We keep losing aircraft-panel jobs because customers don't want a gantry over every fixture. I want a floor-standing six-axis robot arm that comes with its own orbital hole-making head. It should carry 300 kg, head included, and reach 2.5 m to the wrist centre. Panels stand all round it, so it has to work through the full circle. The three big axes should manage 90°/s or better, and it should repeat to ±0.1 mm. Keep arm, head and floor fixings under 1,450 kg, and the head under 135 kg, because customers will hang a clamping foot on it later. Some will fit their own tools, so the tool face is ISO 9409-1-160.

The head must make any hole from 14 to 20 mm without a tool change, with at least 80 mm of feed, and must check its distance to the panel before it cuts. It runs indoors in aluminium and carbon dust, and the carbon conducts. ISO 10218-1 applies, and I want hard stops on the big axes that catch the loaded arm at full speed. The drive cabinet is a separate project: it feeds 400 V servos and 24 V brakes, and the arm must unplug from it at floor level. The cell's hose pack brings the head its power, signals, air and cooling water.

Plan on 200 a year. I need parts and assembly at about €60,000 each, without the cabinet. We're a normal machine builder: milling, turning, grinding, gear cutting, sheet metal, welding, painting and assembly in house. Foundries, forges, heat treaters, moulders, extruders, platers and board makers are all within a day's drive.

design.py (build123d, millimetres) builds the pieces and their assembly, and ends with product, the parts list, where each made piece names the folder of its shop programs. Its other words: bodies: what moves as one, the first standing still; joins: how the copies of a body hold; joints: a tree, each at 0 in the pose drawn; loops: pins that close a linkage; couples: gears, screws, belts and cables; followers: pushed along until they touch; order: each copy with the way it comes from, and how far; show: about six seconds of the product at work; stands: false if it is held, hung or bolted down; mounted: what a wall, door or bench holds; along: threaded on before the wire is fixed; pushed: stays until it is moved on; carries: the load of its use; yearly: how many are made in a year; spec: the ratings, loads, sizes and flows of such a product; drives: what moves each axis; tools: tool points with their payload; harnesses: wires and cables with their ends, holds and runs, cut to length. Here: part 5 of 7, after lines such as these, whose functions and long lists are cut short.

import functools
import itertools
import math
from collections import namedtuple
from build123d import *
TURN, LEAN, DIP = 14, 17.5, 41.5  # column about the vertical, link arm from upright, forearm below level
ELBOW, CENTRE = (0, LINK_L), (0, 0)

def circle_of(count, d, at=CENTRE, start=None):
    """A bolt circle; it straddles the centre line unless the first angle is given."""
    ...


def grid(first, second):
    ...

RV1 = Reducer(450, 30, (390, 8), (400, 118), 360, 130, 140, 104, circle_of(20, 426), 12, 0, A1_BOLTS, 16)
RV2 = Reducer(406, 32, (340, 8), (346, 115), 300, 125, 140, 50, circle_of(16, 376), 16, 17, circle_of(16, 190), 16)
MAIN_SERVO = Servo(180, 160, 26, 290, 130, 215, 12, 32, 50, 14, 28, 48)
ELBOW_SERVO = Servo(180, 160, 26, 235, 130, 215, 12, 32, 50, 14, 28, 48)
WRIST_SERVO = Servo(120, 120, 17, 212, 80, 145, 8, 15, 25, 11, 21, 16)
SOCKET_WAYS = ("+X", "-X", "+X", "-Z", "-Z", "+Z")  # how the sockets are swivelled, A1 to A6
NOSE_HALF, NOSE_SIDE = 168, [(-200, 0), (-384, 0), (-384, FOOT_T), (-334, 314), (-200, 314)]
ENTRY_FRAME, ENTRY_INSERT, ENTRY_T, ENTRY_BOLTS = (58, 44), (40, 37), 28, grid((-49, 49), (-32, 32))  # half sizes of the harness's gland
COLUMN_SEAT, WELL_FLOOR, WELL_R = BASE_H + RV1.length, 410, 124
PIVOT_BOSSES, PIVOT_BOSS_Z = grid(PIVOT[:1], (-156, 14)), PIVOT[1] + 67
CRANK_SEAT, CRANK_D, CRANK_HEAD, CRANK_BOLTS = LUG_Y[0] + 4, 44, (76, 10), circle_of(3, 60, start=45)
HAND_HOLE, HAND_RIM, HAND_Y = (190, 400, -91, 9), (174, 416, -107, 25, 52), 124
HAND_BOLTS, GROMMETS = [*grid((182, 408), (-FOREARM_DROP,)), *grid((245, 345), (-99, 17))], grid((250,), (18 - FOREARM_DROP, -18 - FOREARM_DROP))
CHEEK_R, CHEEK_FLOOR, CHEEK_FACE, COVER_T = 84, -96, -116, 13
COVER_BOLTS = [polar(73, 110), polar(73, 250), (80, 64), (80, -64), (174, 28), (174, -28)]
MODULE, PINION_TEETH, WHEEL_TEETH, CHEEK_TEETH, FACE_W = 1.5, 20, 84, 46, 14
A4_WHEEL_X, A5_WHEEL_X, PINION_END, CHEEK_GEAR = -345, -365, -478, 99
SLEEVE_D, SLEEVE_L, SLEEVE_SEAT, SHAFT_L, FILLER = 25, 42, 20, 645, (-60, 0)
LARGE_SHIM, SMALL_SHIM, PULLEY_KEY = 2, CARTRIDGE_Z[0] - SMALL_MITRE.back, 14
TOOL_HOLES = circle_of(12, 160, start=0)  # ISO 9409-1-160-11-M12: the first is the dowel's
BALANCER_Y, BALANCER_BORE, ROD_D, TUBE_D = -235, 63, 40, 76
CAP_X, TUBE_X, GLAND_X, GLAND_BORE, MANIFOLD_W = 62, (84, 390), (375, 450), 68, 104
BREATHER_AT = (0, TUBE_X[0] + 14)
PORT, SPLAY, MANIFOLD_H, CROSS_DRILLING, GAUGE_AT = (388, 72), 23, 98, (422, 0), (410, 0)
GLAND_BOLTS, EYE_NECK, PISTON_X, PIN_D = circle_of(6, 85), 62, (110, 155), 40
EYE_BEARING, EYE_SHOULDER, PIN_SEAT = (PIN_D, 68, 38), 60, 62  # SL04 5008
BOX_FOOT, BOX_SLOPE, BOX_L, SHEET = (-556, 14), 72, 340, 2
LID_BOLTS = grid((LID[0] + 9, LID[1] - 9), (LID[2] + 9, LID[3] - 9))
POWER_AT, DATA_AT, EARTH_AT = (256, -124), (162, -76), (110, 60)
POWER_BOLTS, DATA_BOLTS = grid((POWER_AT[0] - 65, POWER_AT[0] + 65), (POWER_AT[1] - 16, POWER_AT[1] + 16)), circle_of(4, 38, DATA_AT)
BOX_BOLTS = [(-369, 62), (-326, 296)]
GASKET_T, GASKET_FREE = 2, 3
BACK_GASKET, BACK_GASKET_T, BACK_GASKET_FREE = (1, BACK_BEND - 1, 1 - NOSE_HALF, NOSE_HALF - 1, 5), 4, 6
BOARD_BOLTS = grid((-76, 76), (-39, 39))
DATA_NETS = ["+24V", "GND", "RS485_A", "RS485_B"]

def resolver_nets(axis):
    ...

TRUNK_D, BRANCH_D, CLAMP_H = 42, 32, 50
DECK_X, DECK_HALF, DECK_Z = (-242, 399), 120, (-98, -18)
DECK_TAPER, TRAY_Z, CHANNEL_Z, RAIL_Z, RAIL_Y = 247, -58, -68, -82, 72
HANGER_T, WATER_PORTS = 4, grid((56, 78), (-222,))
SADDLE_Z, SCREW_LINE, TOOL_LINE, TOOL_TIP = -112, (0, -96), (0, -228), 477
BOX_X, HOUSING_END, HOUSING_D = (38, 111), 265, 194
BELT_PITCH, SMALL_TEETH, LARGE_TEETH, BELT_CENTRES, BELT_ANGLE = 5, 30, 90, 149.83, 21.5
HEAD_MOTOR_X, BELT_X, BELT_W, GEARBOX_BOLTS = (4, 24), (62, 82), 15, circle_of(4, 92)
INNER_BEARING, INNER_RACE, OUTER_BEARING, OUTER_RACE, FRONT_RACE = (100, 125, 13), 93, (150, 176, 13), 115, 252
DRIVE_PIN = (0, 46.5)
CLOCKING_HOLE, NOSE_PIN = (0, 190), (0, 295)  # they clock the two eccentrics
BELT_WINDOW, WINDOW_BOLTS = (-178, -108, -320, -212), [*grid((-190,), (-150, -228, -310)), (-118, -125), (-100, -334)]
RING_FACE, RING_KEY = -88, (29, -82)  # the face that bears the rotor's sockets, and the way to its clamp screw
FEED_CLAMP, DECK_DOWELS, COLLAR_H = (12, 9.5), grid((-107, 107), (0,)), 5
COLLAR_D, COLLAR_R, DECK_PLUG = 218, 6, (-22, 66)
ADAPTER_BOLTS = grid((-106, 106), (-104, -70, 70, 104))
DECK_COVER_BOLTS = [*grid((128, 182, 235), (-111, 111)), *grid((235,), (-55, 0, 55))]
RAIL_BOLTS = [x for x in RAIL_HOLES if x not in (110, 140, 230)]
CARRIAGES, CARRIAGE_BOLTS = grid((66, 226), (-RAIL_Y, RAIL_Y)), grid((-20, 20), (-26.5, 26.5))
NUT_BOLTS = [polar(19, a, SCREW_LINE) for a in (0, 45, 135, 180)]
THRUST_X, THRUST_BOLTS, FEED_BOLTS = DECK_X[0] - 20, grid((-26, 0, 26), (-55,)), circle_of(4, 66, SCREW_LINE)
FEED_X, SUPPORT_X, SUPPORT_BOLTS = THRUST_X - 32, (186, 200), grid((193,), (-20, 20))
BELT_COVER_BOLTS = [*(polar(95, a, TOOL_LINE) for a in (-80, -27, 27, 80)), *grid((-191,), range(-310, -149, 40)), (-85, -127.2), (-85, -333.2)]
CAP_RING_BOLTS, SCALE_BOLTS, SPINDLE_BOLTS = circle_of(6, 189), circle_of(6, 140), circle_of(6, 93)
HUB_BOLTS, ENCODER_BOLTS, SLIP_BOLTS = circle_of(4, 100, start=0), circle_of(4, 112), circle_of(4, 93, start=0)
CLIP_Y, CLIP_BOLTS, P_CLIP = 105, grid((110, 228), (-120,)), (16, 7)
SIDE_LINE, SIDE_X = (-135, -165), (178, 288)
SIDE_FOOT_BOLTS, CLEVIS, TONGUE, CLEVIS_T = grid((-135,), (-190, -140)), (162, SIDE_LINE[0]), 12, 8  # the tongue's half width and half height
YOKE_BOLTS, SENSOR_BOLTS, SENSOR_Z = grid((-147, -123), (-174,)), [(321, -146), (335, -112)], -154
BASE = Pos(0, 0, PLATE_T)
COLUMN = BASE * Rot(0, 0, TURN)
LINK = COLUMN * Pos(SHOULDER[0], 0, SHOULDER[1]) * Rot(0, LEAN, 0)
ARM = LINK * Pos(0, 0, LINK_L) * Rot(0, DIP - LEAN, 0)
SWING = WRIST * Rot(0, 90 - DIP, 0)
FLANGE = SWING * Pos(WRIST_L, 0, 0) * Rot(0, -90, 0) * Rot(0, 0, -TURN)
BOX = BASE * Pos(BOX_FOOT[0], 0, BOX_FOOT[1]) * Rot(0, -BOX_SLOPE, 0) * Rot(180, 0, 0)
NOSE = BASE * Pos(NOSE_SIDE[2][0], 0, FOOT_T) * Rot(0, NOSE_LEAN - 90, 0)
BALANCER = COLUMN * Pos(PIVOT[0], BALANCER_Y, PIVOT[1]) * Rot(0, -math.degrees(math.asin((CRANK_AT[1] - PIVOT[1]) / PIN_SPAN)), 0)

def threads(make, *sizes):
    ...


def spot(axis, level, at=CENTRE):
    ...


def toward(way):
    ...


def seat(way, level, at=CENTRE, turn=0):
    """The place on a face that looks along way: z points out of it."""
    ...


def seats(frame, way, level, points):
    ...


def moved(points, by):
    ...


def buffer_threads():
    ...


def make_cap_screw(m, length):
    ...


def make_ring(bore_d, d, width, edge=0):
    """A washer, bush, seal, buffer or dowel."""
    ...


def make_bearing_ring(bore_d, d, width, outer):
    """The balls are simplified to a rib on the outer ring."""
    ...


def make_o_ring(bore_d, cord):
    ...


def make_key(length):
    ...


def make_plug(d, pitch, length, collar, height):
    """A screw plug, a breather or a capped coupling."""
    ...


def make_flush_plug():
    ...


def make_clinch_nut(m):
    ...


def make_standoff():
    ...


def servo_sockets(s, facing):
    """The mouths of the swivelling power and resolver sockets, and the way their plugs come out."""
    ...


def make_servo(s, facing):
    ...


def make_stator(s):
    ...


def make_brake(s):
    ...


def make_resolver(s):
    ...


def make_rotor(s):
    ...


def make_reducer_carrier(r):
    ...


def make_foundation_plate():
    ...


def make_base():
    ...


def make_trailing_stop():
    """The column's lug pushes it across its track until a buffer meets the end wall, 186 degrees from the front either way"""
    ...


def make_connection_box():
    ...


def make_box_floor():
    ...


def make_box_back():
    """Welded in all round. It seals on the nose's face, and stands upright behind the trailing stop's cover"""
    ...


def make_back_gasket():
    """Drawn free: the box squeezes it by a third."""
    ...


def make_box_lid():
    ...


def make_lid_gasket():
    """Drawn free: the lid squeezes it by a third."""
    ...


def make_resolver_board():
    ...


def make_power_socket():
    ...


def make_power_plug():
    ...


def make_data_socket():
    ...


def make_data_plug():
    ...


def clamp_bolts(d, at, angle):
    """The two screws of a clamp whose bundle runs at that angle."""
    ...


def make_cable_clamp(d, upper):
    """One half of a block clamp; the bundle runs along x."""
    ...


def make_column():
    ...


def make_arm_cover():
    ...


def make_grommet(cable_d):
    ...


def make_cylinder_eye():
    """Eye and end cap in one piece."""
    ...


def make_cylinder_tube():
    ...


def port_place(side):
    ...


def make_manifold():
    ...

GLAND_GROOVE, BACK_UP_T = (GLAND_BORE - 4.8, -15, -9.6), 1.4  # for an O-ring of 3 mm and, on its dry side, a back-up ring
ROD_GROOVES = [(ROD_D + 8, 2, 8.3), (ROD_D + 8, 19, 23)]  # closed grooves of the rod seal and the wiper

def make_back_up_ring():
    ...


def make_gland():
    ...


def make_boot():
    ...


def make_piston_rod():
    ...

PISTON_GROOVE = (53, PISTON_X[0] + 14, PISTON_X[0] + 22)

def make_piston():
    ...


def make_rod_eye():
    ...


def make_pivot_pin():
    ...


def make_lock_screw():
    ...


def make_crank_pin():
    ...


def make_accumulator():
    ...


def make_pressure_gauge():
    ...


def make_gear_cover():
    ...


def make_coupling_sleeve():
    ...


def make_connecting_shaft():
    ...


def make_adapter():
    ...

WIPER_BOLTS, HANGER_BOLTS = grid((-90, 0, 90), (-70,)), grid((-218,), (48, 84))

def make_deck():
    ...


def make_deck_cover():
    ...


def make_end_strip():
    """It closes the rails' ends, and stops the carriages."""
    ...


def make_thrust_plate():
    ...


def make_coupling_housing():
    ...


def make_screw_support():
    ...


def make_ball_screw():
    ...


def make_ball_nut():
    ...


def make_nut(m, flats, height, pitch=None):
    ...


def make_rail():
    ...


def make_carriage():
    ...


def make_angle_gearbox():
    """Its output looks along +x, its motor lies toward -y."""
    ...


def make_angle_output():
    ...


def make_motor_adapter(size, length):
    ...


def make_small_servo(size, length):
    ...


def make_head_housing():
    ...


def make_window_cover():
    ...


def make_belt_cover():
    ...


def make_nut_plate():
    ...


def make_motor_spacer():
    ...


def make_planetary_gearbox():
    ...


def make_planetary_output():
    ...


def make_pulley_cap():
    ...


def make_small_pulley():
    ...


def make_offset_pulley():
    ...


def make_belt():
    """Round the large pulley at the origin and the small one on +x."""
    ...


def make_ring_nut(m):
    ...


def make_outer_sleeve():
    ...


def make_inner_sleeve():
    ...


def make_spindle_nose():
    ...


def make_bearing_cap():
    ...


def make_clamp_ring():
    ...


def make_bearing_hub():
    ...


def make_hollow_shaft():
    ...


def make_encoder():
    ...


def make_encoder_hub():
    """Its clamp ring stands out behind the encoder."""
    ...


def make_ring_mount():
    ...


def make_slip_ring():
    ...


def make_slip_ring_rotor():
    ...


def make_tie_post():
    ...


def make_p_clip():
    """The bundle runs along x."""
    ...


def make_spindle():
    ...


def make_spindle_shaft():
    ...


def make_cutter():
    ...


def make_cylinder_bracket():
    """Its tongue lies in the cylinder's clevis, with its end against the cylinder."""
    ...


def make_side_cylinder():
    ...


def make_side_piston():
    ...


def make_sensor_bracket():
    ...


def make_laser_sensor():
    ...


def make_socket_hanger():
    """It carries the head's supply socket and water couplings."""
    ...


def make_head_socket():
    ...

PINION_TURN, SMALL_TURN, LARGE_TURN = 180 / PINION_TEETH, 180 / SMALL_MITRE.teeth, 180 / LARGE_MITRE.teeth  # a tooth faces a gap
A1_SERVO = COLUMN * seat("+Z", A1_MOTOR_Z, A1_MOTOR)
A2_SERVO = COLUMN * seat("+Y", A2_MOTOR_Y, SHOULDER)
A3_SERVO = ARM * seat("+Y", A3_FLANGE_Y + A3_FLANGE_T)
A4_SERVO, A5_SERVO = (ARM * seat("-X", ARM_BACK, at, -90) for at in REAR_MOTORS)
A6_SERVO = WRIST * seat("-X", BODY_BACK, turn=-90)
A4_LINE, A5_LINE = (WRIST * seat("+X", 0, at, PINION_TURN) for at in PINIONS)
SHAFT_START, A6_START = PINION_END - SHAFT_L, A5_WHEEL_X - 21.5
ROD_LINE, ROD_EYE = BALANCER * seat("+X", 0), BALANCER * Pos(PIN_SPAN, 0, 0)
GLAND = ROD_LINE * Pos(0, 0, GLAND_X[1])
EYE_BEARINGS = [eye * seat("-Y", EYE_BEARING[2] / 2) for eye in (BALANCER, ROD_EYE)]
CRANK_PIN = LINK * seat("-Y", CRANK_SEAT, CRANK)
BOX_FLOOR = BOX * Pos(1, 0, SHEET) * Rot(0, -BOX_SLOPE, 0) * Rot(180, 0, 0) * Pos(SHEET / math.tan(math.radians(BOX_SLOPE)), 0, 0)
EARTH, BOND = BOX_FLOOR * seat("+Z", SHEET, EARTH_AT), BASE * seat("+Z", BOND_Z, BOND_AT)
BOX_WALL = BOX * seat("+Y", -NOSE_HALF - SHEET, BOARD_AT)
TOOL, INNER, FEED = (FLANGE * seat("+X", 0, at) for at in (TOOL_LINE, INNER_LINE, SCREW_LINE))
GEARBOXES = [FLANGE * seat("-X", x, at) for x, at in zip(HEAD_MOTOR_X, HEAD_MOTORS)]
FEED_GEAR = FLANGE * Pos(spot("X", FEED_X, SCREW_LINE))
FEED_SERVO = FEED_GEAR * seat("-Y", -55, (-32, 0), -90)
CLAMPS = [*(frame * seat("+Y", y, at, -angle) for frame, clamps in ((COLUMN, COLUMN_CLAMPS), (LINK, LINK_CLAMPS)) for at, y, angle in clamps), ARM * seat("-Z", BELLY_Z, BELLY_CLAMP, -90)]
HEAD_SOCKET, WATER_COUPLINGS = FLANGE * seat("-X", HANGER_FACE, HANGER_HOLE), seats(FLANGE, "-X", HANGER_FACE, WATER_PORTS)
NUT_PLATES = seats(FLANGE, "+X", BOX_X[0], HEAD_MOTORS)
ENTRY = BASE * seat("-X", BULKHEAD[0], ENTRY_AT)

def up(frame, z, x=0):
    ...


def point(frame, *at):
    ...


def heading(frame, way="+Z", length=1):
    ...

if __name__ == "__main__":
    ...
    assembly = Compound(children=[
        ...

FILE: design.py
        SWING * make_gear_cover(),  # Gear cover-1
        *[at * make_cap_screw(5, 16) for at in seats(SWING, "-Y", CHEEK_FACE - 6, COVER_BOLTS)],  # Gear cover screw
        SWING * seat("-Y", CHEEK_FACE - 7, FILLER) * make_plug(14, 1.5, 7, 19, 4),  # Oil plug-1
        up(A4_LINE, SHAFT_START) * make_connecting_shaft(),  # Connecting shaft-1
        up(A4_LINE, SHAFT_START + SLEEVE_SEAT - SLEEVE_L) * make_coupling_sleeve(),  # Coupling sleeve-2
        up(A4_LINE, PINION_END - SLEEVE_SEAT + SLEEVE_L) * Rot(180, 0, 0) * make_coupling_sleeve(),  # Coupling sleeve-3
        up(A4_LINE, SHAFT_START - 2) * make_ring(8, 12, 2),  # Shaft spring-1
        A4_SERVO * make_servo(WRIST_SERVO, SOCKET_WAYS[3]),  # A4 motor-1
        A4_SERVO * make_stator(WRIST_SERVO),  # Wrist stator-2
        A4_SERVO * make_brake(WRIST_SERVO),  # Wrist brake-2
        A4_SERVO * make_resolver(WRIST_SERVO),  # Wrist resolver-2
        A4_SERVO * Rot(0, 0, 90 - PINION_TURN) * make_rotor(WRIST_SERVO),  # Wrist rotor-2
        *[at * make_cap_screw(8, 25) for at in seats(A4_SERVO, "+Z", WRIST_SERVO.flange, circle_of(4, WRIST_SERVO.pcd))],  # Wrist motor screw
        up(A5_LINE, SHAFT_START) * make_connecting_shaft(),  # Connecting shaft-2
        up(A5_LINE, SHAFT_START + SLEEVE_SEAT - SLEEVE_L) * make_coupling_sleeve(),  # Coupling sleeve-4
        up(A5_LINE, PINION_END - SLEEVE_SEAT + SLEEVE_L) * Rot(180, 0, 0) * make_coupling_sleeve(),  # Coupling sleeve-5
        up(A5_LINE, SHAFT_START - 2) * make_ring(8, 12, 2),  # Shaft spring-2
        A5_SERVO * make_servo(WRIST_SERVO, SOCKET_WAYS[4]),  # A5 motor-1
        A5_SERVO * make_stator(WRIST_SERVO),  # Wrist stator-3
        A5_SERVO * make_brake(WRIST_SERVO),  # Wrist brake-3
        A5_SERVO * make_resolver(WRIST_SERVO),  # Wrist resolver-3
        A5_SERVO * Rot(0, 0, 90 - PINION_TURN) * make_rotor(WRIST_SERVO),  # Wrist rotor-3
        *[at * make_cap_screw(8, 25) for at in seats(A5_SERVO, "+Z", WRIST_SERVO.flange, circle_of(4, WRIST_SERVO.pcd))],  # Wrist motor screw
        BALANCER * make_manifold(),  # Manifold-1
        ROD_LINE * make_cylinder_tube(),  # Cylinder tube-1
        ROD_LINE * seat("-Y", -TUBE_D / 2, BREATHER_AT) * make_plug(5, 0.8, 5, 8, 6),  # Breather-1
        BALANCER * make_cylinder_eye(),  # Cylinder eye-1
        EYE_BEARINGS[0] * make_bearing_ring(*EYE_BEARING, False),  # Eye bearing inner-1
        EYE_BEARINGS[0] * make_bearing_ring(*EYE_BEARING, True),  # Eye bearing outer-1
        ROD_LINE * make_piston_rod(),  # Piston rod-1
        ROD_LINE * make_piston(),  # Piston-1
        up(ROD_LINE, PISTON_GROOVE[1] + 0.5) * make_ring(PISTON_GROOVE[0], BALANCER_BORE + 1.2, 7),  # Piston seal-1
        GLAND * make_gland(),  # Gland-1
        up(GLAND, (sum(GLAND_GROOVE[1:]) - BACK_UP_T) / 2) * make_o_ring(63, 3),  # Gland O-ring-1
        up(GLAND, GLAND_GROOVE[2] - BACK_UP_T) * make_back_up_ring(),  # Back-up ring-1
        up(GLAND, ROD_GROOVES[0][1] + 0.5) * make_ring(ROD_D - 0.8, ROD_GROOVES[0][0] + 0.2, 5.8),  # Rod seal-1
        up(GLAND, ROD_GROOVES[1][1] + 0.3) * make_ring(ROD_D - 0.8, ROD_GROOVES[1][0] + 0.2, 3.4),  # Rod wiper-1
        *[at * make_cap_screw(8, 20) for at in seats(GLAND, "+Z", 6, GLAND_BOLTS)],  # Gland screw
        GLAND * make_boot(),  # Rod boot-1
        ROD_EYE * make_rod_eye(),  # Rod eye-1
        EYE_BEARINGS[1] * make_bearing_ring(*EYE_BEARING, False),  # Eye bearing inner-2
        EYE_BEARINGS[1] * make_bearing_ring(*EYE_BEARING, True),  # Eye bearing outer-2
        BALANCER * port_place(1) * make_accumulator(),  # Accumulator-1
        BALANCER * port_place(-1) * make_accumulator(),  # Accumulator-2
        BALANCER * seat("+Z", MANIFOLD_H, CROSS_DRILLING) * make_plug(14, 1.5, 11, 19, 4),  # Bursting disc-1
        BALANCER * seat("-Z", -MANIFOLD_H, CROSS_DRILLING) * make_plug(14, 1.5, 11, 19, 22),  # Fill coupling-1
        BALANCER * seat("+Y", MANIFOLD_W / 2, GAUGE_AT) * make_pressure_gauge(),  # Pressure gauge-1
        BALANCER * seat("+Y", EYE_BEARING[2] / 2) * make_ring(PIN_D + 0.2, 50, 10),  # Eye spacer-1
        BALANCER * seat("-Y", 0) * make_pivot_pin(),  # Pivot pin-1
        COLUMN * seat("+Z", PIVOT_BOSS_Z, PIVOT_BOSSES[0]) * make_lock_screw(),  # Lock screw-1
        CRANK_PIN * make_crank_pin(),  # Crank pin-1
        *[at * make_cap_screw(6, 16) for at in seats(CRANK_PIN, "+Z", CRANK_HEAD[1] - 6, CRANK_BOLTS)],  # Crank pin screw
        BALANCER * seat("-Y", -25) * make_ring(0, 100.1, 3, 0.5),  # Eye cap-1
        CLAMPS[0] * make_cable_clamp(BRANCH_D, False),  # Branch clamp seat-1
        CLAMPS[0] * make_cable_clamp(BRANCH_D, True),  # Branch clamp cap-1
        *[at * make_cap_screw(6, 55) for at in seats(CLAMPS[0], "+Z", CLAMP_H - 7, clamp_bolts(BRANCH_D, CENTRE, 0))],  # Clamp screw
        CLAMPS[1] * make_cable_clamp(BRANCH_D, False),  # Branch clamp seat-2
        CLAMPS[1] * make_cable_clamp(BRANCH_D, True),  # Branch clamp cap-2
        *[at * make_cap_screw(6, 55) for at in seats(CLAMPS[1], "+Z", CLAMP_H - 7, clamp_bolts(BRANCH_D, CENTRE, 0))],  # Clamp screw
        CLAMPS[2] * make_cable_clamp(BRANCH_D, False),  # Branch clamp seat-3
        CLAMPS[2] * make_cable_clamp(BRANCH_D, True),  # Branch clamp cap-3
        *[at * make_cap_screw(6, 55) for at in seats(CLAMPS[2], "+Z", CLAMP_H - 7, clamp_bolts(BRANCH_D, CENTRE, 0))],  # Clamp screw
        CLAMPS[3] * make_cable_clamp(BRANCH_D, False),  # Branch clamp seat-4
        CLAMPS[3] * make_cable_clamp(BRANCH_D, True),  # Branch clamp cap-4
        *[at * make_cap_screw(6, 55) for at in seats(CLAMPS[3], "+Z", CLAMP_H - 7, clamp_bolts(BRANCH_D, CENTRE, 0))],  # Clamp screw
        BOX * make_connection_box(),  # Connection box-1
        *[at * make_clinch_nut(4) for at in seats(BOX, "+Z", SHEET, LID_BOLTS + POWER_BOLTS)],  # Clinch nut M4
        *[at * make_clinch_nut(3) for at in seats(BOX, "+Z", SHEET, DATA_BOLTS)],  # Clinch nut M3
        BOX_FLOOR * make_box_floor(),  # Box floor-1

        up(NOSE, BACK_GASKET_T) * make_box_back(),  # Box back-1
        up(NOSE, BACK_GASKET_T - BACK_GASKET_FREE) * make_back_gasket(),  # Back gasket-1
        *[at * make_cap_screw(8, 20) for at in seats(EARTH, "-Z", -SHEET, [CENTRE])],  # Earth stud
        EARTH * make_ring(8.4, 15, 0.8),  # Earth washer-1
        up(EARTH, 0.8) * make_nut(8, 13, 6.8),  # Earth nut-1
        *[at * make_standoff() for at in seats(BOX_WALL, "+Z", 0, BOARD_BOLTS)],  # Board standoff
        up(BOX_WALL, 8) * make_resolver_board(),  # Resolver board-1
        *[at * make_cap_screw(3, 6) for at in seats(BOX_WALL, "+Z", 9.6, BOARD_BOLTS)],  # Board screw
        BOX * seat("-Z", 0, POWER_AT) * make_power_socket(),  # Motor socket-1
        *[at * make_cap_screw(4, 10) for at in seats(BOX, "-Z", -4, POWER_BOLTS)],  # Motor socket screw
        BOX * seat("-Z", 0, DATA_AT) * make_data_socket(),  # Data socket-1
        *[at * make_cap_screw(3, 8) for at in seats(BOX, "-Z", -3, DATA_BOLTS)],  # Data socket screw
        *[at * make_cap_screw(6, 12) for at in seats(BASE, "+Y", NOSE_HALF + SHEET, BOX_BOLTS)],  # Box screw
        *[at * make_cap_screw(6, 12) for at in seats(BASE, "-Y", -NOSE_HALF - SHEET, BOX_BOLTS)],  # Box screw
        up(EARTH, 8.8) * make_nut(8, 13, 6.8),  # Earth nut-2
        ARM * seat("-Y", HAND_Y + 3) * make_arm_cover(),  # Arm cover-1
        ARM * seat("-Y", HAND_Y + 3, GROMMETS[0]) * make_grommet(10),  # Power grommet-1
        ARM * seat("-Y", HAND_Y + 3, GROMMETS[1]) * make_grommet(7),  # Signal grommet-1
        *[at * make_cap_screw(5, 12) for at in seats(ARM, "+Y", HAND_Y + 3, HAND_BOLTS)],  # Arm cover screw
        up(BOX, -GASKET_FREE) * make_lid_gasket(),  # Lid gasket-1
        up(BOX, -GASKET_T - SHEET) * make_box_lid(),  # Box lid-1
        *[at * make_cap_screw(4, 10) for at in seats(BOX, "-Z", -GASKET_T - SHEET, LID_BOLTS)],  # Lid screw
        BOX * seat("-Z", 0, POWER_AT) * make_power_plug(),  # Motor plug-1
        BOX * seat("-Z", 0, DATA_AT) * make_data_plug(),  # Data plug-1
        FLANGE * seat("+Z", -10, TOOL_HOLES[0]) * make_ring(0, 12, 24, 1.2),  # Flange dowel-1
        FLANGE * make_adapter(),  # Adapter-1
        *[at * make_cap_screw(12, 20) for at in seats(FLANGE, "-Z", DECK_Z[1] + 12, TOOL_HOLES[1:])],  # Adapter screw
        FLANGE * make_head_housing(),  # Head housing-1
        TOOL * make_outer_sleeve(),  # Outer sleeve-1
        INNER * make_inner_sleeve(),  # Inner sleeve-1
        up(INNER, INNER_RACE) * make_bearing_ring(*INNER_BEARING, False),  # Bearing 71820 inner-1
        up(INNER, INNER_RACE) * make_bearing_ring(*INNER_BEARING, True),  # Bearing 71820 outer-1
        up(INNER, FRONT_RACE) * make_bearing_ring(*INNER_BEARING, False),  # Bearing 71820 inner-2
        up(INNER, FRONT_RACE) * make_bearing_ring(*INNER_BEARING, True),  # Bearing 71820 outer-2
        up(TOOL, OUTER_RACE) * make_bearing_ring(*OUTER_BEARING, False),  # Bearing K15013 inner-1
        up(TOOL, OUTER_RACE) * make_bearing_ring(*OUTER_BEARING, True),  # Bearing K15013 outer-1
        up(TOOL, FRONT_RACE) * make_bearing_ring(*OUTER_BEARING, False),  # Bearing K15013 inner-2
        up(TOOL, FRONT_RACE) * make_bearing_ring(*OUTER_BEARING, True),  # Bearing K15013 outer-2
        TOOL * make_bearing_cap(),  # Bearing cap-1
        *[at * make_cap_screw(5, 12) for at in seats(TOOL, "+Z", HOUSING_END + 4, CAP_RING_BOLTS)],  # Bearing cap screw
        TOOL * make_clamp_ring(),  # Clamp ring-1
        *[at * make_cap_screw(4, 20) for at in seats(TOOL, "+Z", 277, SCALE_BOLTS)],  # Clamp ring screw
        INNER * make_spindle_nose(),  # Spindle nose-1
        INNER * seat("+Y", -68, NOSE_PIN) * make_ring(0, 5, 24, 0.5),  # Nose pin-1
        up(INNER, INNER_RACE) * make_ring_nut(INNER_BEARING[0]),  # Inner preload nut-1
        up(TOOL, OUTER_RACE) * make_ring_nut(OUTER_BEARING[0]),  # Outer preload nut-1
        TOOL * make_spindle(),  # Spindle-1
        TOOL * make_spindle_shaft(),  # Spindle shaft-1
        *[at * make_cap_screw(5, 16) for at in seats(TOOL, "+Z", 325, SPINDLE_BOLTS)],  # Spindle screw
        TOOL * make_cutter(),  # Cutter-1
        up(TOOL, BELT_X[1]) * Rot(0, 0, 180 + BELT_ANGLE) * make_belt(),  # Timing belt-1
        up(TOOL, BELT_X[0]) * Rot(0, 0, 180 - BELT_ANGLE) * make_belt(),  # Timing belt-2
        FLANGE * make_belt_cover(),  # Belt cover-1
        TOOL * make_bearing_hub(),  # Bearing hub-1
        TOOL * make_hollow_shaft(),  # Hollow shaft-1
        up(TOOL, 10) * make_bearing_ring(50, 65, 7, False),  # Bearing 61810 inner-1
        up(TOOL, 10) * make_bearing_ring(50, 65, 7, True),  # Bearing 61810 outer-1
        up(TOOL, 35) * make_bearing_ring(50, 65, 7, False),  # Bearing 61810 inner-2
        up(TOOL, 35) * make_bearing_ring(50, 65, 7, True),  # Bearing 61810 outer-2
        up(TOOL, 47, 25) * make_key(PULLEY_KEY),  # Key 5x14-1
        *[at * make_cap_screw(6, 20) for at in seats(TOOL, "-Z", 17, HUB_BOLTS)],  # Hub screw
        TOOL * make_offset_pulley(),  # Offset pulley-1
        TOOL * seat("+Z", 48, DRIVE_PIN) * make_ring(0, 8, 28, 0.8),  # Drive pin-1
        GEARBOXES[0] * make_motor_spacer(),  # Motor spacer-1
        GEARBOXES[0] * make_planetary_gearbox(),  # Planetary gearbox-1
        up(GEARBOXES[0], 94) * make_motor_adapter(86, 33),  # Gearbox adapter-1
        up(GEARBOXES[0], 127) * make_small_servo(80, 124),  # Head servo-1
        GEARBOXES[0] * make_planetary_output(),  # Gearbox output-1
        *[at * make_nut_plate() for at in NUT_PLATES],  # Nut plate
        *[at * make_cap_screw(6, 50) for at in seats(GEARBOXES[0], "+Z", 10, GEARBOX_BOLTS)],  # Long gearbox screw
        GEARBOXES[0] * make_small_pulley(),  # Small pulley-1
        GEARBOXES[1] * make_planetary_gearbox(),  # Planetary gearbox-2
        up(GEARBOXES[1], 94) * make_motor_adapter(86, 33),  # Gearbox adapter-2
        up(GEARBOXES[1], 127) * make_small_servo(80, 124),  # Head servo-2
        GEARBOXES[1] * make_planetary_output(),  # Gearbox output-2
        *[at * make_cap_screw(6, 30) for at in seats(GEARBOXES[1], "+Z", 10, GEARBOX_BOLTS)],  # Gearbox screw
        GEARBOXES[1] * make_small_pulley(),  # Small pulley-2
        GEARBOXES[0] * make_pulley_cap(),  # Pulley cap-1
        *[at * make_cap_screw(5, 25) for at in seats(FLANGE, "-X", HEAD_MOTOR_X[1], BELT_COVER_BOLTS)],  # Belt cover screw
        FLANGE * seat("+X", BOX_X[1]) * make_window_cover(),  # Window cover-1
        *[at * make_cap_screw(4, 10) for at in seats(FLANGE, "+X", BOX_X[1] + SHEET, WINDOW_BOLTS)],  # Window screw
        TOOL * make_encoder(),  # Encoder-1
        TOOL * make_encoder_hub(),  # Encoder hub-1
        *[at * make_cap_screw(5, 30) for at in seats(TOOL, "-Z", -8, ENCODER_BOLTS)],  # Encoder screw
        TOOL * make_ring_mount(),  # Ring mount-1
        TOOL * make_slip_ring(),  # Slip ring-1
        TOOL * make_slip_ring_rotor(),  # Slip ring rotor-1
        *[at * make_cap_screw(5, 45) for at in seats(TOOL, "-Z", -98, SLIP_BOLTS[:3])],  # Slip ring screw
        TOOL * seat("-Z", -98, SLIP_BOLTS[3]) * make_tie_post(),  # Tie post-1
        *[at * make_p_clip() for at in seats(FLANGE, "+Y", CLIP_Y, CLIP_BOLTS)],  # P-clip
        *[at * make_cap_screw(5, 10) for at in seats(FLANGE, "+Y", CLIP_Y + 2, CLIP_BOLTS)],  # Clip screw
        FLANGE * make_side_cylinder(),  # Side cylinder-1
        FLANGE * make_side_piston(),  # Side piston-1
        FLANGE * make_cylinder_bracket(),  # Cylinder bracket-1
        FLANGE * seat("+Z", SIDE_LINE[1] + TONGUE + CLEVIS_T, CLEVIS) * make_cap_screw(8, 40),  # Cylinder screw-1
        FLANGE * make_sensor_bracket(),  # Sensor bracket-1
        *[at * make_cap_screw(4, 16) for at in seats(FLANGE, "+X", SIDE_X[1] + 18, YOKE_BOLTS)],  # Yoke screw
        FLANGE * make_laser_sensor(),  # Laser sensor-1
        *[at * make_cap_screw(4, 20) for at in seats(FLANGE, "+Z", SENSOR_Z + 12, SENSOR_BOLTS)],  # Sensor screw
        *[at * make_cap_screw(6, 20) for at in seats(FLANGE, "+X", BOX_X[1] + 12, SIDE_FOOT_BOLTS)],  # Bracket screw
        *[FLANGE * Pos(0, y, 0) * make_rail() for y in (-RAIL_Y, RAIL_Y)],  # Rail
        *[FLANGE * Pos(*at) * make_carriage() for at in CARRIAGES],  # Carriage
        *[at * make_cap_screw(5, 20) for at in seats(FLANGE, "+Z", SADDLE_Z + 10, moved(CARRIAGE_BOLTS, CARRIAGES[0]))],  # Carriage screw
        *[at * make_cap_screw(5, 20) for at in seats(FLANGE, "+Z", SADDLE_Z + 10, moved(CARRIAGE_BOLTS, CARRIAGES[1]))],  # Carriage screw
        *[at * make_cap_screw(5, 20) for at in seats(FLANGE, "+Z", SADDLE_Z + 10, moved(CARRIAGE_BOLTS, CARRIAGES[2]))],  # Carriage screw
        *[at * make_cap_screw(5, 20) for at in seats(FLANGE, "+Z", SADDLE_Z + 10, moved(CARRIAGE_BOLTS, CARRIAGES[3]))],  # Carriage screw
        FEED * make_ball_screw(),  # Ball screw-1
        up(FEED, BOX_X[0]) * make_ball_nut(),  # Ball nut-1
        *[at * make_cap_screw(5, 20) for at in seats(FLANGE, "-X", BOX_X[0] - 10, NUT_BOLTS)],  # Nut screw
        FLANGE * make_screw_support(),  # Screw support-1
        up(FEED, SUPPORT_X[0] + 2) * make_bearing_ring(10, 26, 8, False),  # Bearing 6000 inner-1
        up(FEED, SUPPORT_X[0] + 2) * make_bearing_ring(10, 26, 8, True),  # Bearing 6000 outer-1
        FLANGE * make_deck(),  # Deck-1
        FLANGE * seat("+Z", TRAY_Z, DECK_PLUG) * make_plug(10, 1, 8, 14, 3),  # Deck plug-1
        *[at * make_ring(0, 8, 20, 0.8) for at in seats(FLANGE, "+Z", DECK_Z[1] - 12, DECK_DOWELS)],  # Dowel
        *[at * make_cap_screw(5, 25) for at in seats(FLANGE, "+Z", TRAY_Z - 7, grid(RAIL_BOLTS, (-RAIL_Y, RAIL_Y)))],  # Rail screw
        *[at * make_cap_screw(5, 20) for at in seats(FLANGE, "+Z", TRAY_Z, SUPPORT_BOLTS)],  # Support screw
        FLANGE * seat("+X", DECK_X[1]) * make_end_strip(),  # End strip-1
        *[at * make_cap_screw(4, 10) for at in seats(FLANGE, "+X", DECK_X[1] + 3, WIPER_BOLTS)],  # End strip screw
        FLANGE * make_thrust_plate(),  # Thrust plate-1
        *[at * make_cap_screw(6, 25) for at in seats(FLANGE, "-X", THRUST_X + 7, THRUST_BOLTS)],  # Thrust plate screw
        up(FEED, THRUST_X + 8) * make_bearing_ring(12, 28, 8, False),  # Bearing 7001 inner-1
        up(FEED, THRUST_X + 8) * make_bearing_ring(12, 28, 8, True),  # Bearing 7001 outer-1
        up(FEED, THRUST_X) * make_bearing_ring(12, 28, 8, False),  # Bearing 7001 inner-2
        up(FEED, THRUST_X) * make_bearing_ring(12, 28, 8, True),  # Bearing 7001 outer-2
        FEED * seat("-Z", THRUST_X) * make_nut(12, 17, 7, 1),  # Lock nut-1
        FLANGE * make_coupling_housing(),  # Coupling housing-1
        FEED_GEAR * make_angle_gearbox(),  # Angle gearbox-1
        up(FEED_SERVO, -25) * make_motor_adapter(64, 25),  # Feed adapter-1
        FEED_SERVO * make_small_servo(60, 122),  # Feed servo-1
        FEED_GEAR * make_angle_output(),  # Feed output-1
        FEED_GEAR * seat("-Z", -6, FEED_CLAMP) * make_cap_screw(4, 16),  # Feed clamp screw-1
        FEED_GEAR * seat("-Z", -30, FEED_CLAMP) * make_flush_plug(),  # Flush plug-7
        *[at * make_cap_screw(5, 55) for at in seats(FLANGE, "+X", DECK_X[0] - 6, FEED_BOLTS)],  # Feed gearbox screw
        FLANGE * make_socket_hanger(),  # Socket hanger-1
        *[at * make_cap_screw(6, 16) for at in seats(FLANGE, "-Z", RAIL_Z - HANGER_T, HANGER_BOLTS)],  # Hanger screw
        *[at * make_plug(10, 1, 8, 14, 18) for at in WATER_COUPLINGS],  # Water coupling
        HEAD_SOCKET * make_head_socket(),  # Head socket-1
        up(HEAD_SOCKET, -HANGER_T - 5) * make_nut(40, 46, 5, 1.5),  # Socket nut-1
        up(FLANGE, DECK_Z[1]) * make_deck_cover(),  # Deck cover-1
        *[at * make_cap_screw(4, 10) for at in seats(FLANGE, "+Z", DECK_Z[1] + 3, DECK_COVER_BOLTS)],  # Deck cover screw
        *[at * make_cap_screw(8, 20) for at in seats(FLANGE, "+Z", -13, ADAPTER_BOLTS)],  # Deck screw
    ])


def made(folder, material, finish, **more):
    return {"folder": folder, "material": material, "finish": finish, **more}


def bought(name, material, finish, grams, **more):
    return {"bought": name, "material": material, "finish": finish, "grams": grams, **more}


def step(copies, frame, way, travel):
    return {"put": copies, "from": heading(frame, way), "travel": travel}


def from_all_round(copies, frame, way, points, out, aside, further=0):
    """Screws on a circle that come in from the side, each along its own radius."""
    legs = lambda at: [toward(way) * out, spot(way, 0, at).normalized() * aside, *[toward(way) * further] * bool(further)]
    return [{"put": [copy], "path": [list((frame * Pos(leg)).position - frame.position) for leg in legs(at)]} for copy, at in zip(copies, points)]


def joint(name, on, frame, way="+Z", moves=None, kind="hinge", **more):
    return {"name": name, "type": kind, "on": on, "moves": moves or name, "at": point(frame), "axis": heading(frame, way), **more}


def couple(follows, drive, ratio, follower, driver, **more):
    return {"follows": follows, "drive": drive, "ratio": ratio, "between": [follower, driver], **more}


def drive(name, motor, rotor, rated, peak, speed, **more):
    return {"joint": name, "by": [motor, rotor], "rated": rated, "peak": peak, "speed": speed, **more}


IRON, A356, AL6061, DC01, S355 = "ductile iron", "aluminium A356", "aluminium 6061-T6", "steel DC01", "structural steel S355"
C45, CRMO, CASE_STEEL, ACETAL = "steel C45", "alloy steel 42CrMo4", "case-hardening steel 16MnCr5", "acetal (POM)"  # 42CrMo4 is bought quenched and tempered
HARD_PLATE = "wear steel 450 HB"
ORANGE, GREY, BLACK, LIGHT = "#f27405 paint", "#333333 paint", "#262626 paint", "#b4b4b4 paint"
TAN, OCHRE, AMBER, SLATE = "#bba888 paint", "#9a7a08 paint", "#d2701a paint", "#7d93a8 paint"
STEEL, GROUND, DARK_STEEL, RUBBER = "oiled steel", "ground steel", "blackened steel", "black rubber"
MAIN_MOTOR = "servo motor 400 V 10 kW at 3000 rpm, 32 N m at 22 A, 80 peak, 4500 rpm at most, with 24 V brake and resolver"
ELBOW_MOTOR = "servo motor 400 V 9.4 kW at 3000 rpm, 30 N m at 21 A, 75 peak, 4500 rpm at most, with 24 V brake and resolver"
WRIST_MOTOR = "servo motor 400 V 3.8 kW at 3000 rpm, 12 N m at 8 A, 30 peak, 4500 rpm at most, with 24 V brake and resolver"
A1_REDUCER = "hollow cycloidal reducer 450, 225:1, with main bearings and input gear"
A2_REDUCER = "cycloidal reducer 406, 255:1, with main bearings and input gear"
A3_REDUCER = "cycloidal reducer 300, 249:1, with main bearings and input gear"
A4_REDUCER = "hollow cycloidal reducer 244, 45:1, with main bearings"
A5_REDUCER = "cycloidal reducer 204, 47:1, with main bearings"
A6_REDUCER = "flat cycloidal reducer 200, 121:1, with main bearings"
GEARED_SERVO = "servo motor 230 V 750 W, 2.4 N m, with encoder and planetary gearbox 10:1"
FEED_MOTOR = "servo motor 230 V 400 W, 1.3 N m, with brake, encoder and angle gearbox 5:1 with clamp hub"
MOTOR_CONNECTOR = "heavy-duty connector kit 24 B, IP65, modular, 12 x 40 A, 12 x 16 A, 12 x 10 A and two leading frame earths, 690 V: bulkhead socket, hood and locking lever"
CABLE_ENTRY = "split cable entry frame 116 x 88, IP65, with strain-relieving inserts for 3 x 14, 3 x 10 and 6 x 7 mm"
SPINDLE = "water-cooled motor spindle 80 mm, 400 V 2.2 kW, 18000 rpm, with thermistor, hose tails and ER20 collet clamp"
SLIP_RING = "slip ring with two-way rotary union for water, 80 x 146, clamp ring 50, 6 x 10 A 400 V"
EYE_ROLLERS = "cylindrical roller bearing SL04 5008, 40 x 68 x 38, sealed and greased, 125 kN static"
RANGES = {"A1": (-185, 185, TURN), "A2": (-140, -5, LEAN - 90), "A3": (-120, 155, 90 + DIP - LEAN), "A4": (-350, 350, 0), "A5": (-122.5, 122.5, 90 - DIP), "A6": (-350, 350, TURN)}  # from, to, as drawn
TRAVEL = {axis: [low - drawn, high - drawn] for axis, (low, high, drawn) in RANGES.items()}
SPUR_RATIO = WHEEL_TEETH / PINION_TEETH
AS_DRAWN = dict.fromkeys(RANGES, 0)
AT_WORK = {"A1": -14, "A2": 18, "A3": -32, "A4": 0, "A5": 14, "A6": -14, "feed": 0}


# Wiring
# The drives, the safety circuit and the stop buttons are in the control cabinet; a stop takes the torque off and drops the brakes.
# Motor rail: six inverters on a 600 V link, through the motor socket. At rated torque A1 and A2 take 22 A, A3 21 A, A4 to A6 8 A; peaks are 2.5 times that.
# The main windings give 88 V per 1000 rpm, so 390 V at A3's top speed, of the 424 V that the link gives. Rated torque holds to 3000 rpm; top speed is for moves of seconds.
# With all six loaded at once the bundle bears 18 A a main core, to which the cabinet holds the mean; holding still, A1 takes none.
# Brake rail: 24 V from the cabinet's brake outputs, 1 A for each brake, in the motor's own cable.
# Logic rail: 24 V, 0.5 A through the data socket to the resolver board, which excites and reads the six resolvers and winding sensors and answers on RS-485.
# Head: the cell's hose pack plugs into the head socket. It brings three 230 V servo drives (4 A, 4 A, 2.6 A) with one-cable encoders, the spindle's 400 V
# inverter (5 A, over the slip ring), 24 V for the feed brake, the offset encoder and the laser sensor, and two air lines from a 5/2 valve for the sensor slide.
# The cell's chiller sends 1.3 l/min through the water couplings and the rotary union round the spindle, whose 350 W warm it by 4 K; its thermistor stops the inverter.

def end(on, by, frame, at, out, **more):
    return {"on": on, "by": by, "at": point(frame, *at), "out": heading(frame, out), **more}


def hold(frame, at, along, **more):
    return {"at": point(frame, *at), "along": heading(frame, along), **more}


def led(frame, *points):
    return [point(frame, *at) for at in points]


# The contacts that a plug gives to its cable's cores, in turn. PE takes the leading earth contact: the third of an M23 with 5 + PE, the last of an M17
# with 5 or 6 + PE and of an M-coded M12 (IEC 61076-2-111). An M8 (IEC 61076-2-104) has its supply on 1 and 3.
PINOUTS = {"M23 6": (1, 2, 6, 3, 4, 5), "M17 6": (1, 2, 3, 6, 4, 5), "M17 7": (1, 2, 3, 7, 4, 5, 6), "M12 power 6": (1, 2, 3, 6, 4, 5), "M8 4": (1, 3, 2, 4)}


def cable(kind, d, start, finish, nets, amps, first_pin=1, brake_pin=None, plug=None):
    colours = iter(("black", "brown", "grey", "white", "blue", "red", "violet", "pink"))
    pins = [first_pin + k if k < 4 or not brake_pin else brake_pin + k - 4 for k in range(len(nets))]
    contacts = PINOUTS[plug] if plug else range(1, len(nets) + 1)
    cores = [[net, str(pin), str(contact), {"PE": "green-yellow", "SCREEN": "clear"}.get(net) or next(colours) + " 0.5 mm2" * ("BRAKE" in net), load] for net, pin, contact, load in zip(nets, pins, contacts, amps)]
    return {"kind": kind, "d": d, "from": start, "to": finish, "cores": cores}


def motor_nets(name, *more):
    return [f"{name}_U", f"{name}_V", f"{name}_W", "PE", *[f"{name}_{pair}{pole}" for pair in more for pole in "+-"]]


SERVOS = {1: (A1_SERVO, MAIN_SERVO, 22), 2: (A2_SERVO, MAIN_SERVO, 22), 3: (A3_SERVO, ELBOW_SERVO, 21), 4: (A4_SERVO, WRIST_SERVO, 8), 5: (A5_SERVO, WRIST_SERVO, 8), 6: (A6_SERVO, WRIST_SERVO, 8)}
CONTACTS = {"M23 6": {"amps": 30, "mm2": 6}}  # power plugs with 2 mm high-current contacts for 4 to 6 mm2; an M40 has no room in the column's well
IN_CLAMP, SPINDLE_AMPS = (0, 0, CLAMP_H / 2), (5, 5, 5, 0, 0.01, 0.01)
ARM_HARNESS = {
    "name": "Arm", "after": "Bond washer-1",  # it is laid into the open clamps and the open base; the arm cover stays on the A6 cables
    "ends": {
        # Pins 1 to 12 (40 A) serve A1 to A3, 13 to 24 (16 A) the wrist, 25 to 36 (10 A) the brakes; 37 and 38 are the frame's earths, which mate first.
        "power": end("Motor plug-1", "heavy-duty 38", BOX, (*POWER_AT, 8), "+Z", drawn="Motor socket-1", amps=40, fitted_in_place=True, after="Box screw-4"),
        "bond": end("Bond screw-1", "ring M6", BOND, (0, 0, 0.7), "-X", row=heading(BOND), after="Bond screw-1"),
        "earth": end("Earth stud-1", "ring M8", EARTH, (0, 0, 7.6), "+Y", row=heading(EARTH), after="Box screw-4"),
        **{f"j{k}": {"board": "Resolver board-1", "ref": f"J{k}", "keyed": "axis number on the sleeve, and stepped lengths", "after": "Box screw-4"} for k in SERVOS},
        **{f"{name}{k}": end(f"A{k} motor-1", plug, frame, mouth, SOCKET_WAYS[k - 1], keyed="axis number on the sleeve, and turned inserts", fitted_in_place=k == 6, **CONTACTS.get(plug, {}))
           for k, (frame, servo, amps) in SERVOS.items()
           for name, plug, (mouth, out) in zip("mr", ("M23 6", "M23 12") if k < 4 else ("M17 6", "M17 12"), servo_sockets(servo, SOCKET_WAYS[k - 1]))},
    },
    "holds": {
        "base": hold(ENTRY, (0, 0, ENTRY_T / 2), "-Z", by="Entry insert-1", after="Entry screw-4"),
        "centre": hold(COLUMN, (0, 0, WELL_FLOOR + 10), "+Z", by="Centre clamp-1", after="Centre clamp screw-4"),
        **{name: hold(frame, IN_CLAMP, "+X", by=f"Branch clamp seat-{k}", after=f"Clamp screw-{2 * k}") for k, (name, frame) in enumerate(zip(("tower", "shoulder", "link", "belly"), CLAMPS), 1)},
        "board": hold(BOX, (146, -40, 56), "-Y"),
        "window": hold(COLUMN, (100, 235, 545), "+X"),
        "rear": hold(ARM, (-90, 190, -130), "-X"),
    },
    "runs": [
        {"via": ["power", 278, "base"], "cover": "ties"},
        ["power", 280, "earth"],
        ["power", 380, "bond"],
        {"via": ["base", 250, *led(BASE, (-370, -25, 130), (-425, -50, 134)), "board"], "cover": "ties"},
        *[["board", length, f"j{k}"] for k, length in zip(SERVOS, (128, 115, 105, 107, 115, 126))],
        {"via": ["base", 1700, *led(BASE, (-200, -50, 100), (-80, -175, 90), (110, -175, 80), (210, -10, 65), (150, 130, 50), (30, 100, 70), (0, 0, 200)), "centre"], "cover": "braid"},
        ["centre", 325, *led(COLUMN, (30, 10, 520), (45, 60, 600)), "m1"],
        ["centre", 385, *led(COLUMN, (25, -10, 530), (45, 50, 640)), "r1"],
        {"via": ["centre", 380, *led(COLUMN, (-8, 50, 520), (-10, 140, 540)), "window", 410, *led(COLUMN, (230, 190, 470), (330, 115, 440)), "tower",
                 460, *led(COLUMN, (545, 89, 560), (576, 89, 690)), "shoulder"], "cover": "braid"},
        ["window", 180, "m2"],
        ["window", 170, "r2"],
        {"via": ["shoulder", 845, *led(COLUMN, (400, 100, 960), (370, -40, 1020), (460, -170, 1080)), "link"], "cover": "braid"},
        {"via": ["link", 1335, *led(LINK, (50, -170, 700), (180, 0, 680), (330, 20, 660), (330, -130, 780), (160, -150, 880)), "belly"], "cover": "braid"},
        ["belly", 305, *led(ARM, (190, 150, -170)), "m3"],
        ["belly", 340, *led(ARM, (190, 190, -170)), "r3"],
        {"via": ["belly", 390, *led(ARM, (110, 160, -215), (10, 190, -175)), "rear"], "cover": "braid"},
        *[["rear", length, plug] for plug, length in (("m4", 265), ("r4", 290), ("m5", 205), ("r5", 210))],
        *[["belly", length, *led(ARM, (215, 135, -200), (x, 205, z - 70), (x, 160, z), (x, HAND_Y, z), (x + 25, 85, z)), plug] for plug, (x, z), length in zip(("m6", "r6"), GROMMETS, (475, 515))],
    ],
    "wires": [["PE", "power.37", "earth.1", "6 mm2 green-yellow"], ["PE", "power.38", "bond.1", "6 mm2 green-yellow"]],
    "cables": [
        *[cable(*(("6x6 screened robot cable", 14) if k < 4 else ("6x1.5 screened robot cable", 10)), "power", f"m{k}", motor_nets(f"A{k}", "BRAKE"), (amps, amps, amps, 0, 1, 1), 4 * k - 3, 23 + 2 * k, "M23 6" if k < 4 else "M17 6")
          for k, (frame, servo, amps) in SERVOS.items()],
        *[cable("9x0.25 screened robot cable, twisted pairs", 6.8, f"j{k}", f"r{k}", resolver_nets(k), [0.05] * 9) for k in SERVOS],  # one core is the screen's drain wire
    ],
}
DATA_LEAD = {
    "name": "Data", "after": "Data socket screw-4",
    "ends": {"socket": end("Data socket-1", "solder", BOX, (*DATA_AT, 8), "+Z"), "board": {"board": "Resolver board-1", "ref": "J7"}},
    "runs": [["socket", 165, "board"]],
    "cables": [cable("4x0.25 screened cable, twisted pairs", 5.3, "socket", "board", DATA_NETS, (0.5, 0.5, 0.05, 0.05))],
}
HYBRID = "screened hybrid robot cable, with a separately screened twisted pair of 110 ohm"  # the pair carries DSL; its screen has a contact of its own at both ends
HEAD_HARNESS = {
    "name": "Head", "after": "Socket nut-1",
    "ends": {
        "socket": end("Head socket-1", "mould", HEAD_SOCKET, (0, 0, -12), "-Z", fitted_in_place=True),
        "offset": end("Head servo-1", "M17 7", GEARBOXES[0], (48, 0, 221), "+X", exit=heading(TOOL), keyed="turned insert"),
        "orbit": end("Head servo-2", "M17 7", GEARBOXES[1], (48, 0, 221), "+X", keyed="turned insert"),
        "feed": end("Feed servo-1", "M17 9", FEED_SERVO, (38, 0, 92), "+X", exit=heading(FEED_SERVO, "-Z")),
        "ring": end("Slip ring-1", "M12 power 6", TOOL, (0, 0, -222), "-Z", exit=heading(TOOL, "-Y")),
        "encoder": end("Encoder-1", "M8 4", TOOL, (-19, -57, -62), "-Z"),
        "sensor": end("Laser sensor-1", "M8 4", FLANGE, (330, -82, SENSOR_Z + 8), "+Y"),
        **{name: end("Side cylinder-1", "fitting", FLANGE, (SIDE_X[1] - 8, SIDE_LINE[0] + 23, SIDE_LINE[1] + z), "+Y") for name, z in (("out", 18), ("back", 6))},
    },
    "holds": {
        "carriage": hold(TOOL, (11, -54, -134), "-Z", tie="Tie post-1"),
        **{name: hold(frame, (0, *P_CLIP), "+X", by=f"P-clip-{k}") for k, (name, frame) in enumerate(zip(("flank", "nose"), seats(FLANGE, "+Y", CLIP_Y, CLIP_BOLTS)), 1)},
    },
    "runs": [
        {"via": ["socket", 460, *led(FLANGE, (-130, 80, -125), (-70, 85, -200), (-75, 55, -280)), "carriage"], "cover": "braid"},
        ["socket", 365, *led(FLANGE, (-165, 20, -135), (-230, -20, -145), (-300, -30, -145)), "feed"],
        ["socket", 400, *led(FLANGE, (-140, 55, -112), (-95, 0, -135), (-140, -50, -165)), "offset"],
        ["carriage", 94, "orbit"],
        ["carriage", 145, "ring"],
        ["socket", 440, *led(FLANGE, (-130, 110, -170), (-160, 90, -290), (-140, 10, -305)), "encoder"],
        {"via": ["socket", 465, *led(FLANGE, (-130, 110, -170), (-40, 130, -250), (40, 120, -170)), "flank", 118, "nose"], "cover": "braid"},
        ["nose", 250, *led(FLANGE, (345, 40, -135)), "sensor"],
        *[["nose", 260, *led(FLANGE, (282, 40, -134)), port] for port in ("out", "back")],
    ],
    "cables": [
        cable(f"7x0.75 {HYBRID}", 9, "socket", "offset", [*motor_nets("OFFSET", "DSL"), "SCREEN"], (4, 4, 4, 0, 0.2, 0.2, 0), plug="M17 7"),
        cable(f"7x0.75 {HYBRID}", 9, "socket", "orbit", [*motor_nets("ORBIT", "DSL"), "SCREEN"], (4, 4, 4, 0, 0.2, 0.2, 0), 8, plug="M17 7"),
        cable(f"9x0.5 {HYBRID}", 9, "socket", "feed", [*motor_nets("FEED", "DSL", "BRAKE"), "SCREEN"], (2.6, 2.6, 2.6, 0, 0.2, 0.2, 0.4, 0.4, 0), 15),
        cable("6x0.75 screened robot cable", 8, "socket", "ring", motor_nets("SPINDLE", "PTC"), SPINDLE_AMPS, 24, plug="M12 power 6"),
        cable("4x0.25 screened robot cable", 5.2, "socket", "encoder", ("+24V", "GND", "ANGLE_A", "ANGLE_B"), (0.1, 0.1, 0.05, 0.05), 30, plug="M8 4"),
        cable("3x0.25 screened robot cable", 4.8, "socket", "sensor", ("+24V", "DISTANCE", "GND"), (0.1, 0.02, 0.1), 34),
        *[{"kind": "PU hose", "d": 4, "from": "socket", "to": port} for port in ("out", "back")],
    ],
}
SPINDLE_LEAD = {
    "name": "Spindle", "after": "Ring mount-1",  # its slack lets the plugs come out of the hollow shaft, and then lies in the inner sleeve
    "ends": {
        "spindle": end("Spindle-1", "lead", TOOL, (0, 0, 140), "-Z"),
        "ring": end("Slip ring rotor-1", "M12 power 6", TOOL, (-7, 0, RING_FACE), "+Z"),
        **{name: end("Slip ring rotor-1", "fitting", TOOL, (9, y, RING_FACE), "+Z") for name, y in (("flow", 7), ("return", -7))},
    },
    "holds": {"fork": hold(TOOL, (0, 0, 10), "-Z")},
    "runs": [["spindle", 170, *led(TOOL, (25, 0, 100), (0, 0, 50)), "fork"], ["fork", 72, "ring"], ["fork", 102, "flow"], ["fork", 102, "return"]],
    "wires": [[net, f"ring.{contact}", f"spindle.{pin}", f"0.75 mm2 flex 600 V {colour}", amps]
              for pin, (net, contact, colour, amps) in enumerate(zip(motor_nets("SPINDLE", "PTC"), PINOUTS["M12 power 6"], ("black", "brown", "grey", "green-yellow", "white", "blue"), SPINDLE_AMPS), 1)],
    "cables": [{"kind": "PU hose", "d": 4, "from": "spindle", "to": port} for port in ("flow", "return")],
}
WATER_HOSES = [{
    "name": name, "after": "Socket nut-1",
    "ends": {"coupling": end(f"Water coupling-{k}", "fitting", coupling, (0, 0, -8), "-Z"), "union": end("Slip ring-1", "fitting", TOOL, (0, -40, x), "-Y")},
    "runs": [["coupling", length, *led(coupling, (0, 50, -75)), *led(TOOL, (25, -100, x)), "union"]],
    "cables": [{"kind": "PU hose", "d": 4, "from": "coupling", "to": "union"}],
} for k, (name, coupling, x, length) in enumerate(zip(("Water flow", "Water return"), WATER_COUPLINGS, (-190, -170), (260, 285)), 1)]

product = {
    "name": "Six-axis robot, 300 kg and 2.5 m, with orbital hole-making head",
    "yearly": 200,
    "pieces": {
        "Foundation plate": made("foundation_plate", S355, GREY, threads=threads(make_foundation_plate)),

        "Locating pin": {"bought": "ISO2338 16x60", "finish": DARK_STEEL},
        "Base": made("base", IRON, GREY, threads=threads(make_base)),
        "A1 buffer": made("buffer", S355, "zinc steel"),
        "A1 buffer screw": {"bought": "ISO4762 M6x16"},
        "Trailing stop": made("trailing_stop", CRMO, DARK_STEEL, threads=threads(make_trailing_stop)),
        "Stop cover": made("stop_cover", HARD_PLATE, GREY),
        "Stop cover screw": {"bought": "ISO4762 M8x25"},
        "Bond washer": bought("toothed washer DIN 6798 A 6.4", "spring steel", "zinc steel", 0.4),
        "Bond screw": {"bought": "ISO4762 M6x12", "finish": "zinc steel"},
        "Entry frame": bought(CABLE_ENTRY, "PA6", "black plastic", 130),
        "Entry insert": bought(CABLE_ENTRY, "rubber NBR", RUBBER, 160),
        "Entry screw": {"bought": "ISO4762 M6x40"},
        "Clamp screw": {"bought": "ISO4762 M6x55"},
        "Cable tray": made("cable_tray", DC01, GREY),
        "Tray screw": {"bought": "ISO4762 M6x12"},
        "Foundation washer": {"bought": "ISO7089 M24", "finish": DARK_STEEL},
        "Safety washer": bought("ribbed safety washer for M24", "steel", DARK_STEEL, 8),
        "Foundation bolt": {"bought": "ISO4017 M24x55", "finish": DARK_STEEL},
        "Sump seal": bought("rotary shaft seal 100 x 120 x 12, type A, FKM", "rubber FKM", RUBBER, 70),
        "Drain plug": bought("magnetic screw plug DIN 908 M14x1.5 with seal", "steel", DARK_STEEL, 20, threads=threads(make_plug, 14, 1.5, 11, 19, 4)),
        "A1 reducer case": bought(A1_REDUCER, "steel", STEEL, 22880),
        "A1 main bearing": bought(A1_REDUCER, "bearing steel", GROUND, 1760),
        "A1 output seal": bought(A1_REDUCER, "rubber FKM", RUBBER, 90),
        "A1 reducer carrier": bought(A1_REDUCER, "steel", STEEL, 40480, threads=threads(make_reducer_carrier, RV1)),
        "A1 cycloid disc": bought(A1_REDUCER, "bearing steel", GROUND, 7920),
        "A1 crankshaft": bought(A1_REDUCER, "steel", GROUND, 1560),
        "A1 case screw": {"bought": "ISO4762 M12x50"},
        "Cable tube": made("cable_tube", C45, STEEL),
        "Column": made("column", IRON, ORANGE, threads=threads(make_column) + buffer_threads()),
        "Carrier screw": {"bought": "ISO4762 M16x55", "finish": DARK_STEEL},
        "Input seal": bought("rotary shaft seal 48 x 68 x 10, type A, FKM", "rubber FKM", RUBBER, 28),
        "Flush plug": bought("taper screw plug DIN 906 M10x1", "steel", ORANGE, 4, threads=threads(make_flush_plug)),
        "Centre clamp": made("centre_clamp", ACETAL, "black plastic"),
        "Centre clamp washer": bought("large washer ISO 7093 M6", "steel", STEEL, 3),
        "Centre clamp screw": {"bought": "ISO4762 M6x30"},
        "A1 motor": bought(MAIN_MOTOR, "aluminium", BLACK, 6480),
        "Main stator": bought(MAIN_MOTOR, "electrical steel", "copper", 11340),
        "Main brake": bought(MAIN_MOTOR, "steel", STEEL, 2700),
        "Main resolver": bought(MAIN_MOTOR, "steel", STEEL, 200),
        "Main rotor": bought(MAIN_MOTOR, "steel", GROUND, 6210, threads=threads(make_rotor, MAIN_SERVO)),
        "A1 input gear": bought(A1_REDUCER, "steel", GROUND, 520),
        "Draw bolt": {"bought": "ISO4762 M10x30"},
        "Main motor screw": {"bought": "ISO4762 M12x30", "finish": DARK_STEEL},
        "A2 reducer case": bought(A2_REDUCER, "steel", ORANGE, 18720),
        "A2 main bearing": bought(A2_REDUCER, "bearing steel", GROUND, 1440),
        "A2 output seal": bought(A2_REDUCER, "rubber FKM", RUBBER, 70),
        "A2 reducer carrier": bought(A2_REDUCER, "steel", STEEL, 33120, threads=threads(make_reducer_carrier, RV2)),
        "A2 cycloid disc": bought(A2_REDUCER, "bearing steel", GROUND, 6480),
        "A2 crankshaft": bought(A2_REDUCER, "steel", GROUND, 1240),
        "A2 case screw": {"bought": "ISO4762 M16x40", "finish": ORANGE},
        "A2 motor": bought(MAIN_MOTOR, "aluminium", BLACK, 6480),
        "A2 input gear": bought(A2_REDUCER, "steel", GROUND, 520),
        "A2 buffer": made("buffer", S355, "zinc steel"),
        "A2 buffer screw": {"bought": "ISO4762 M6x16"},
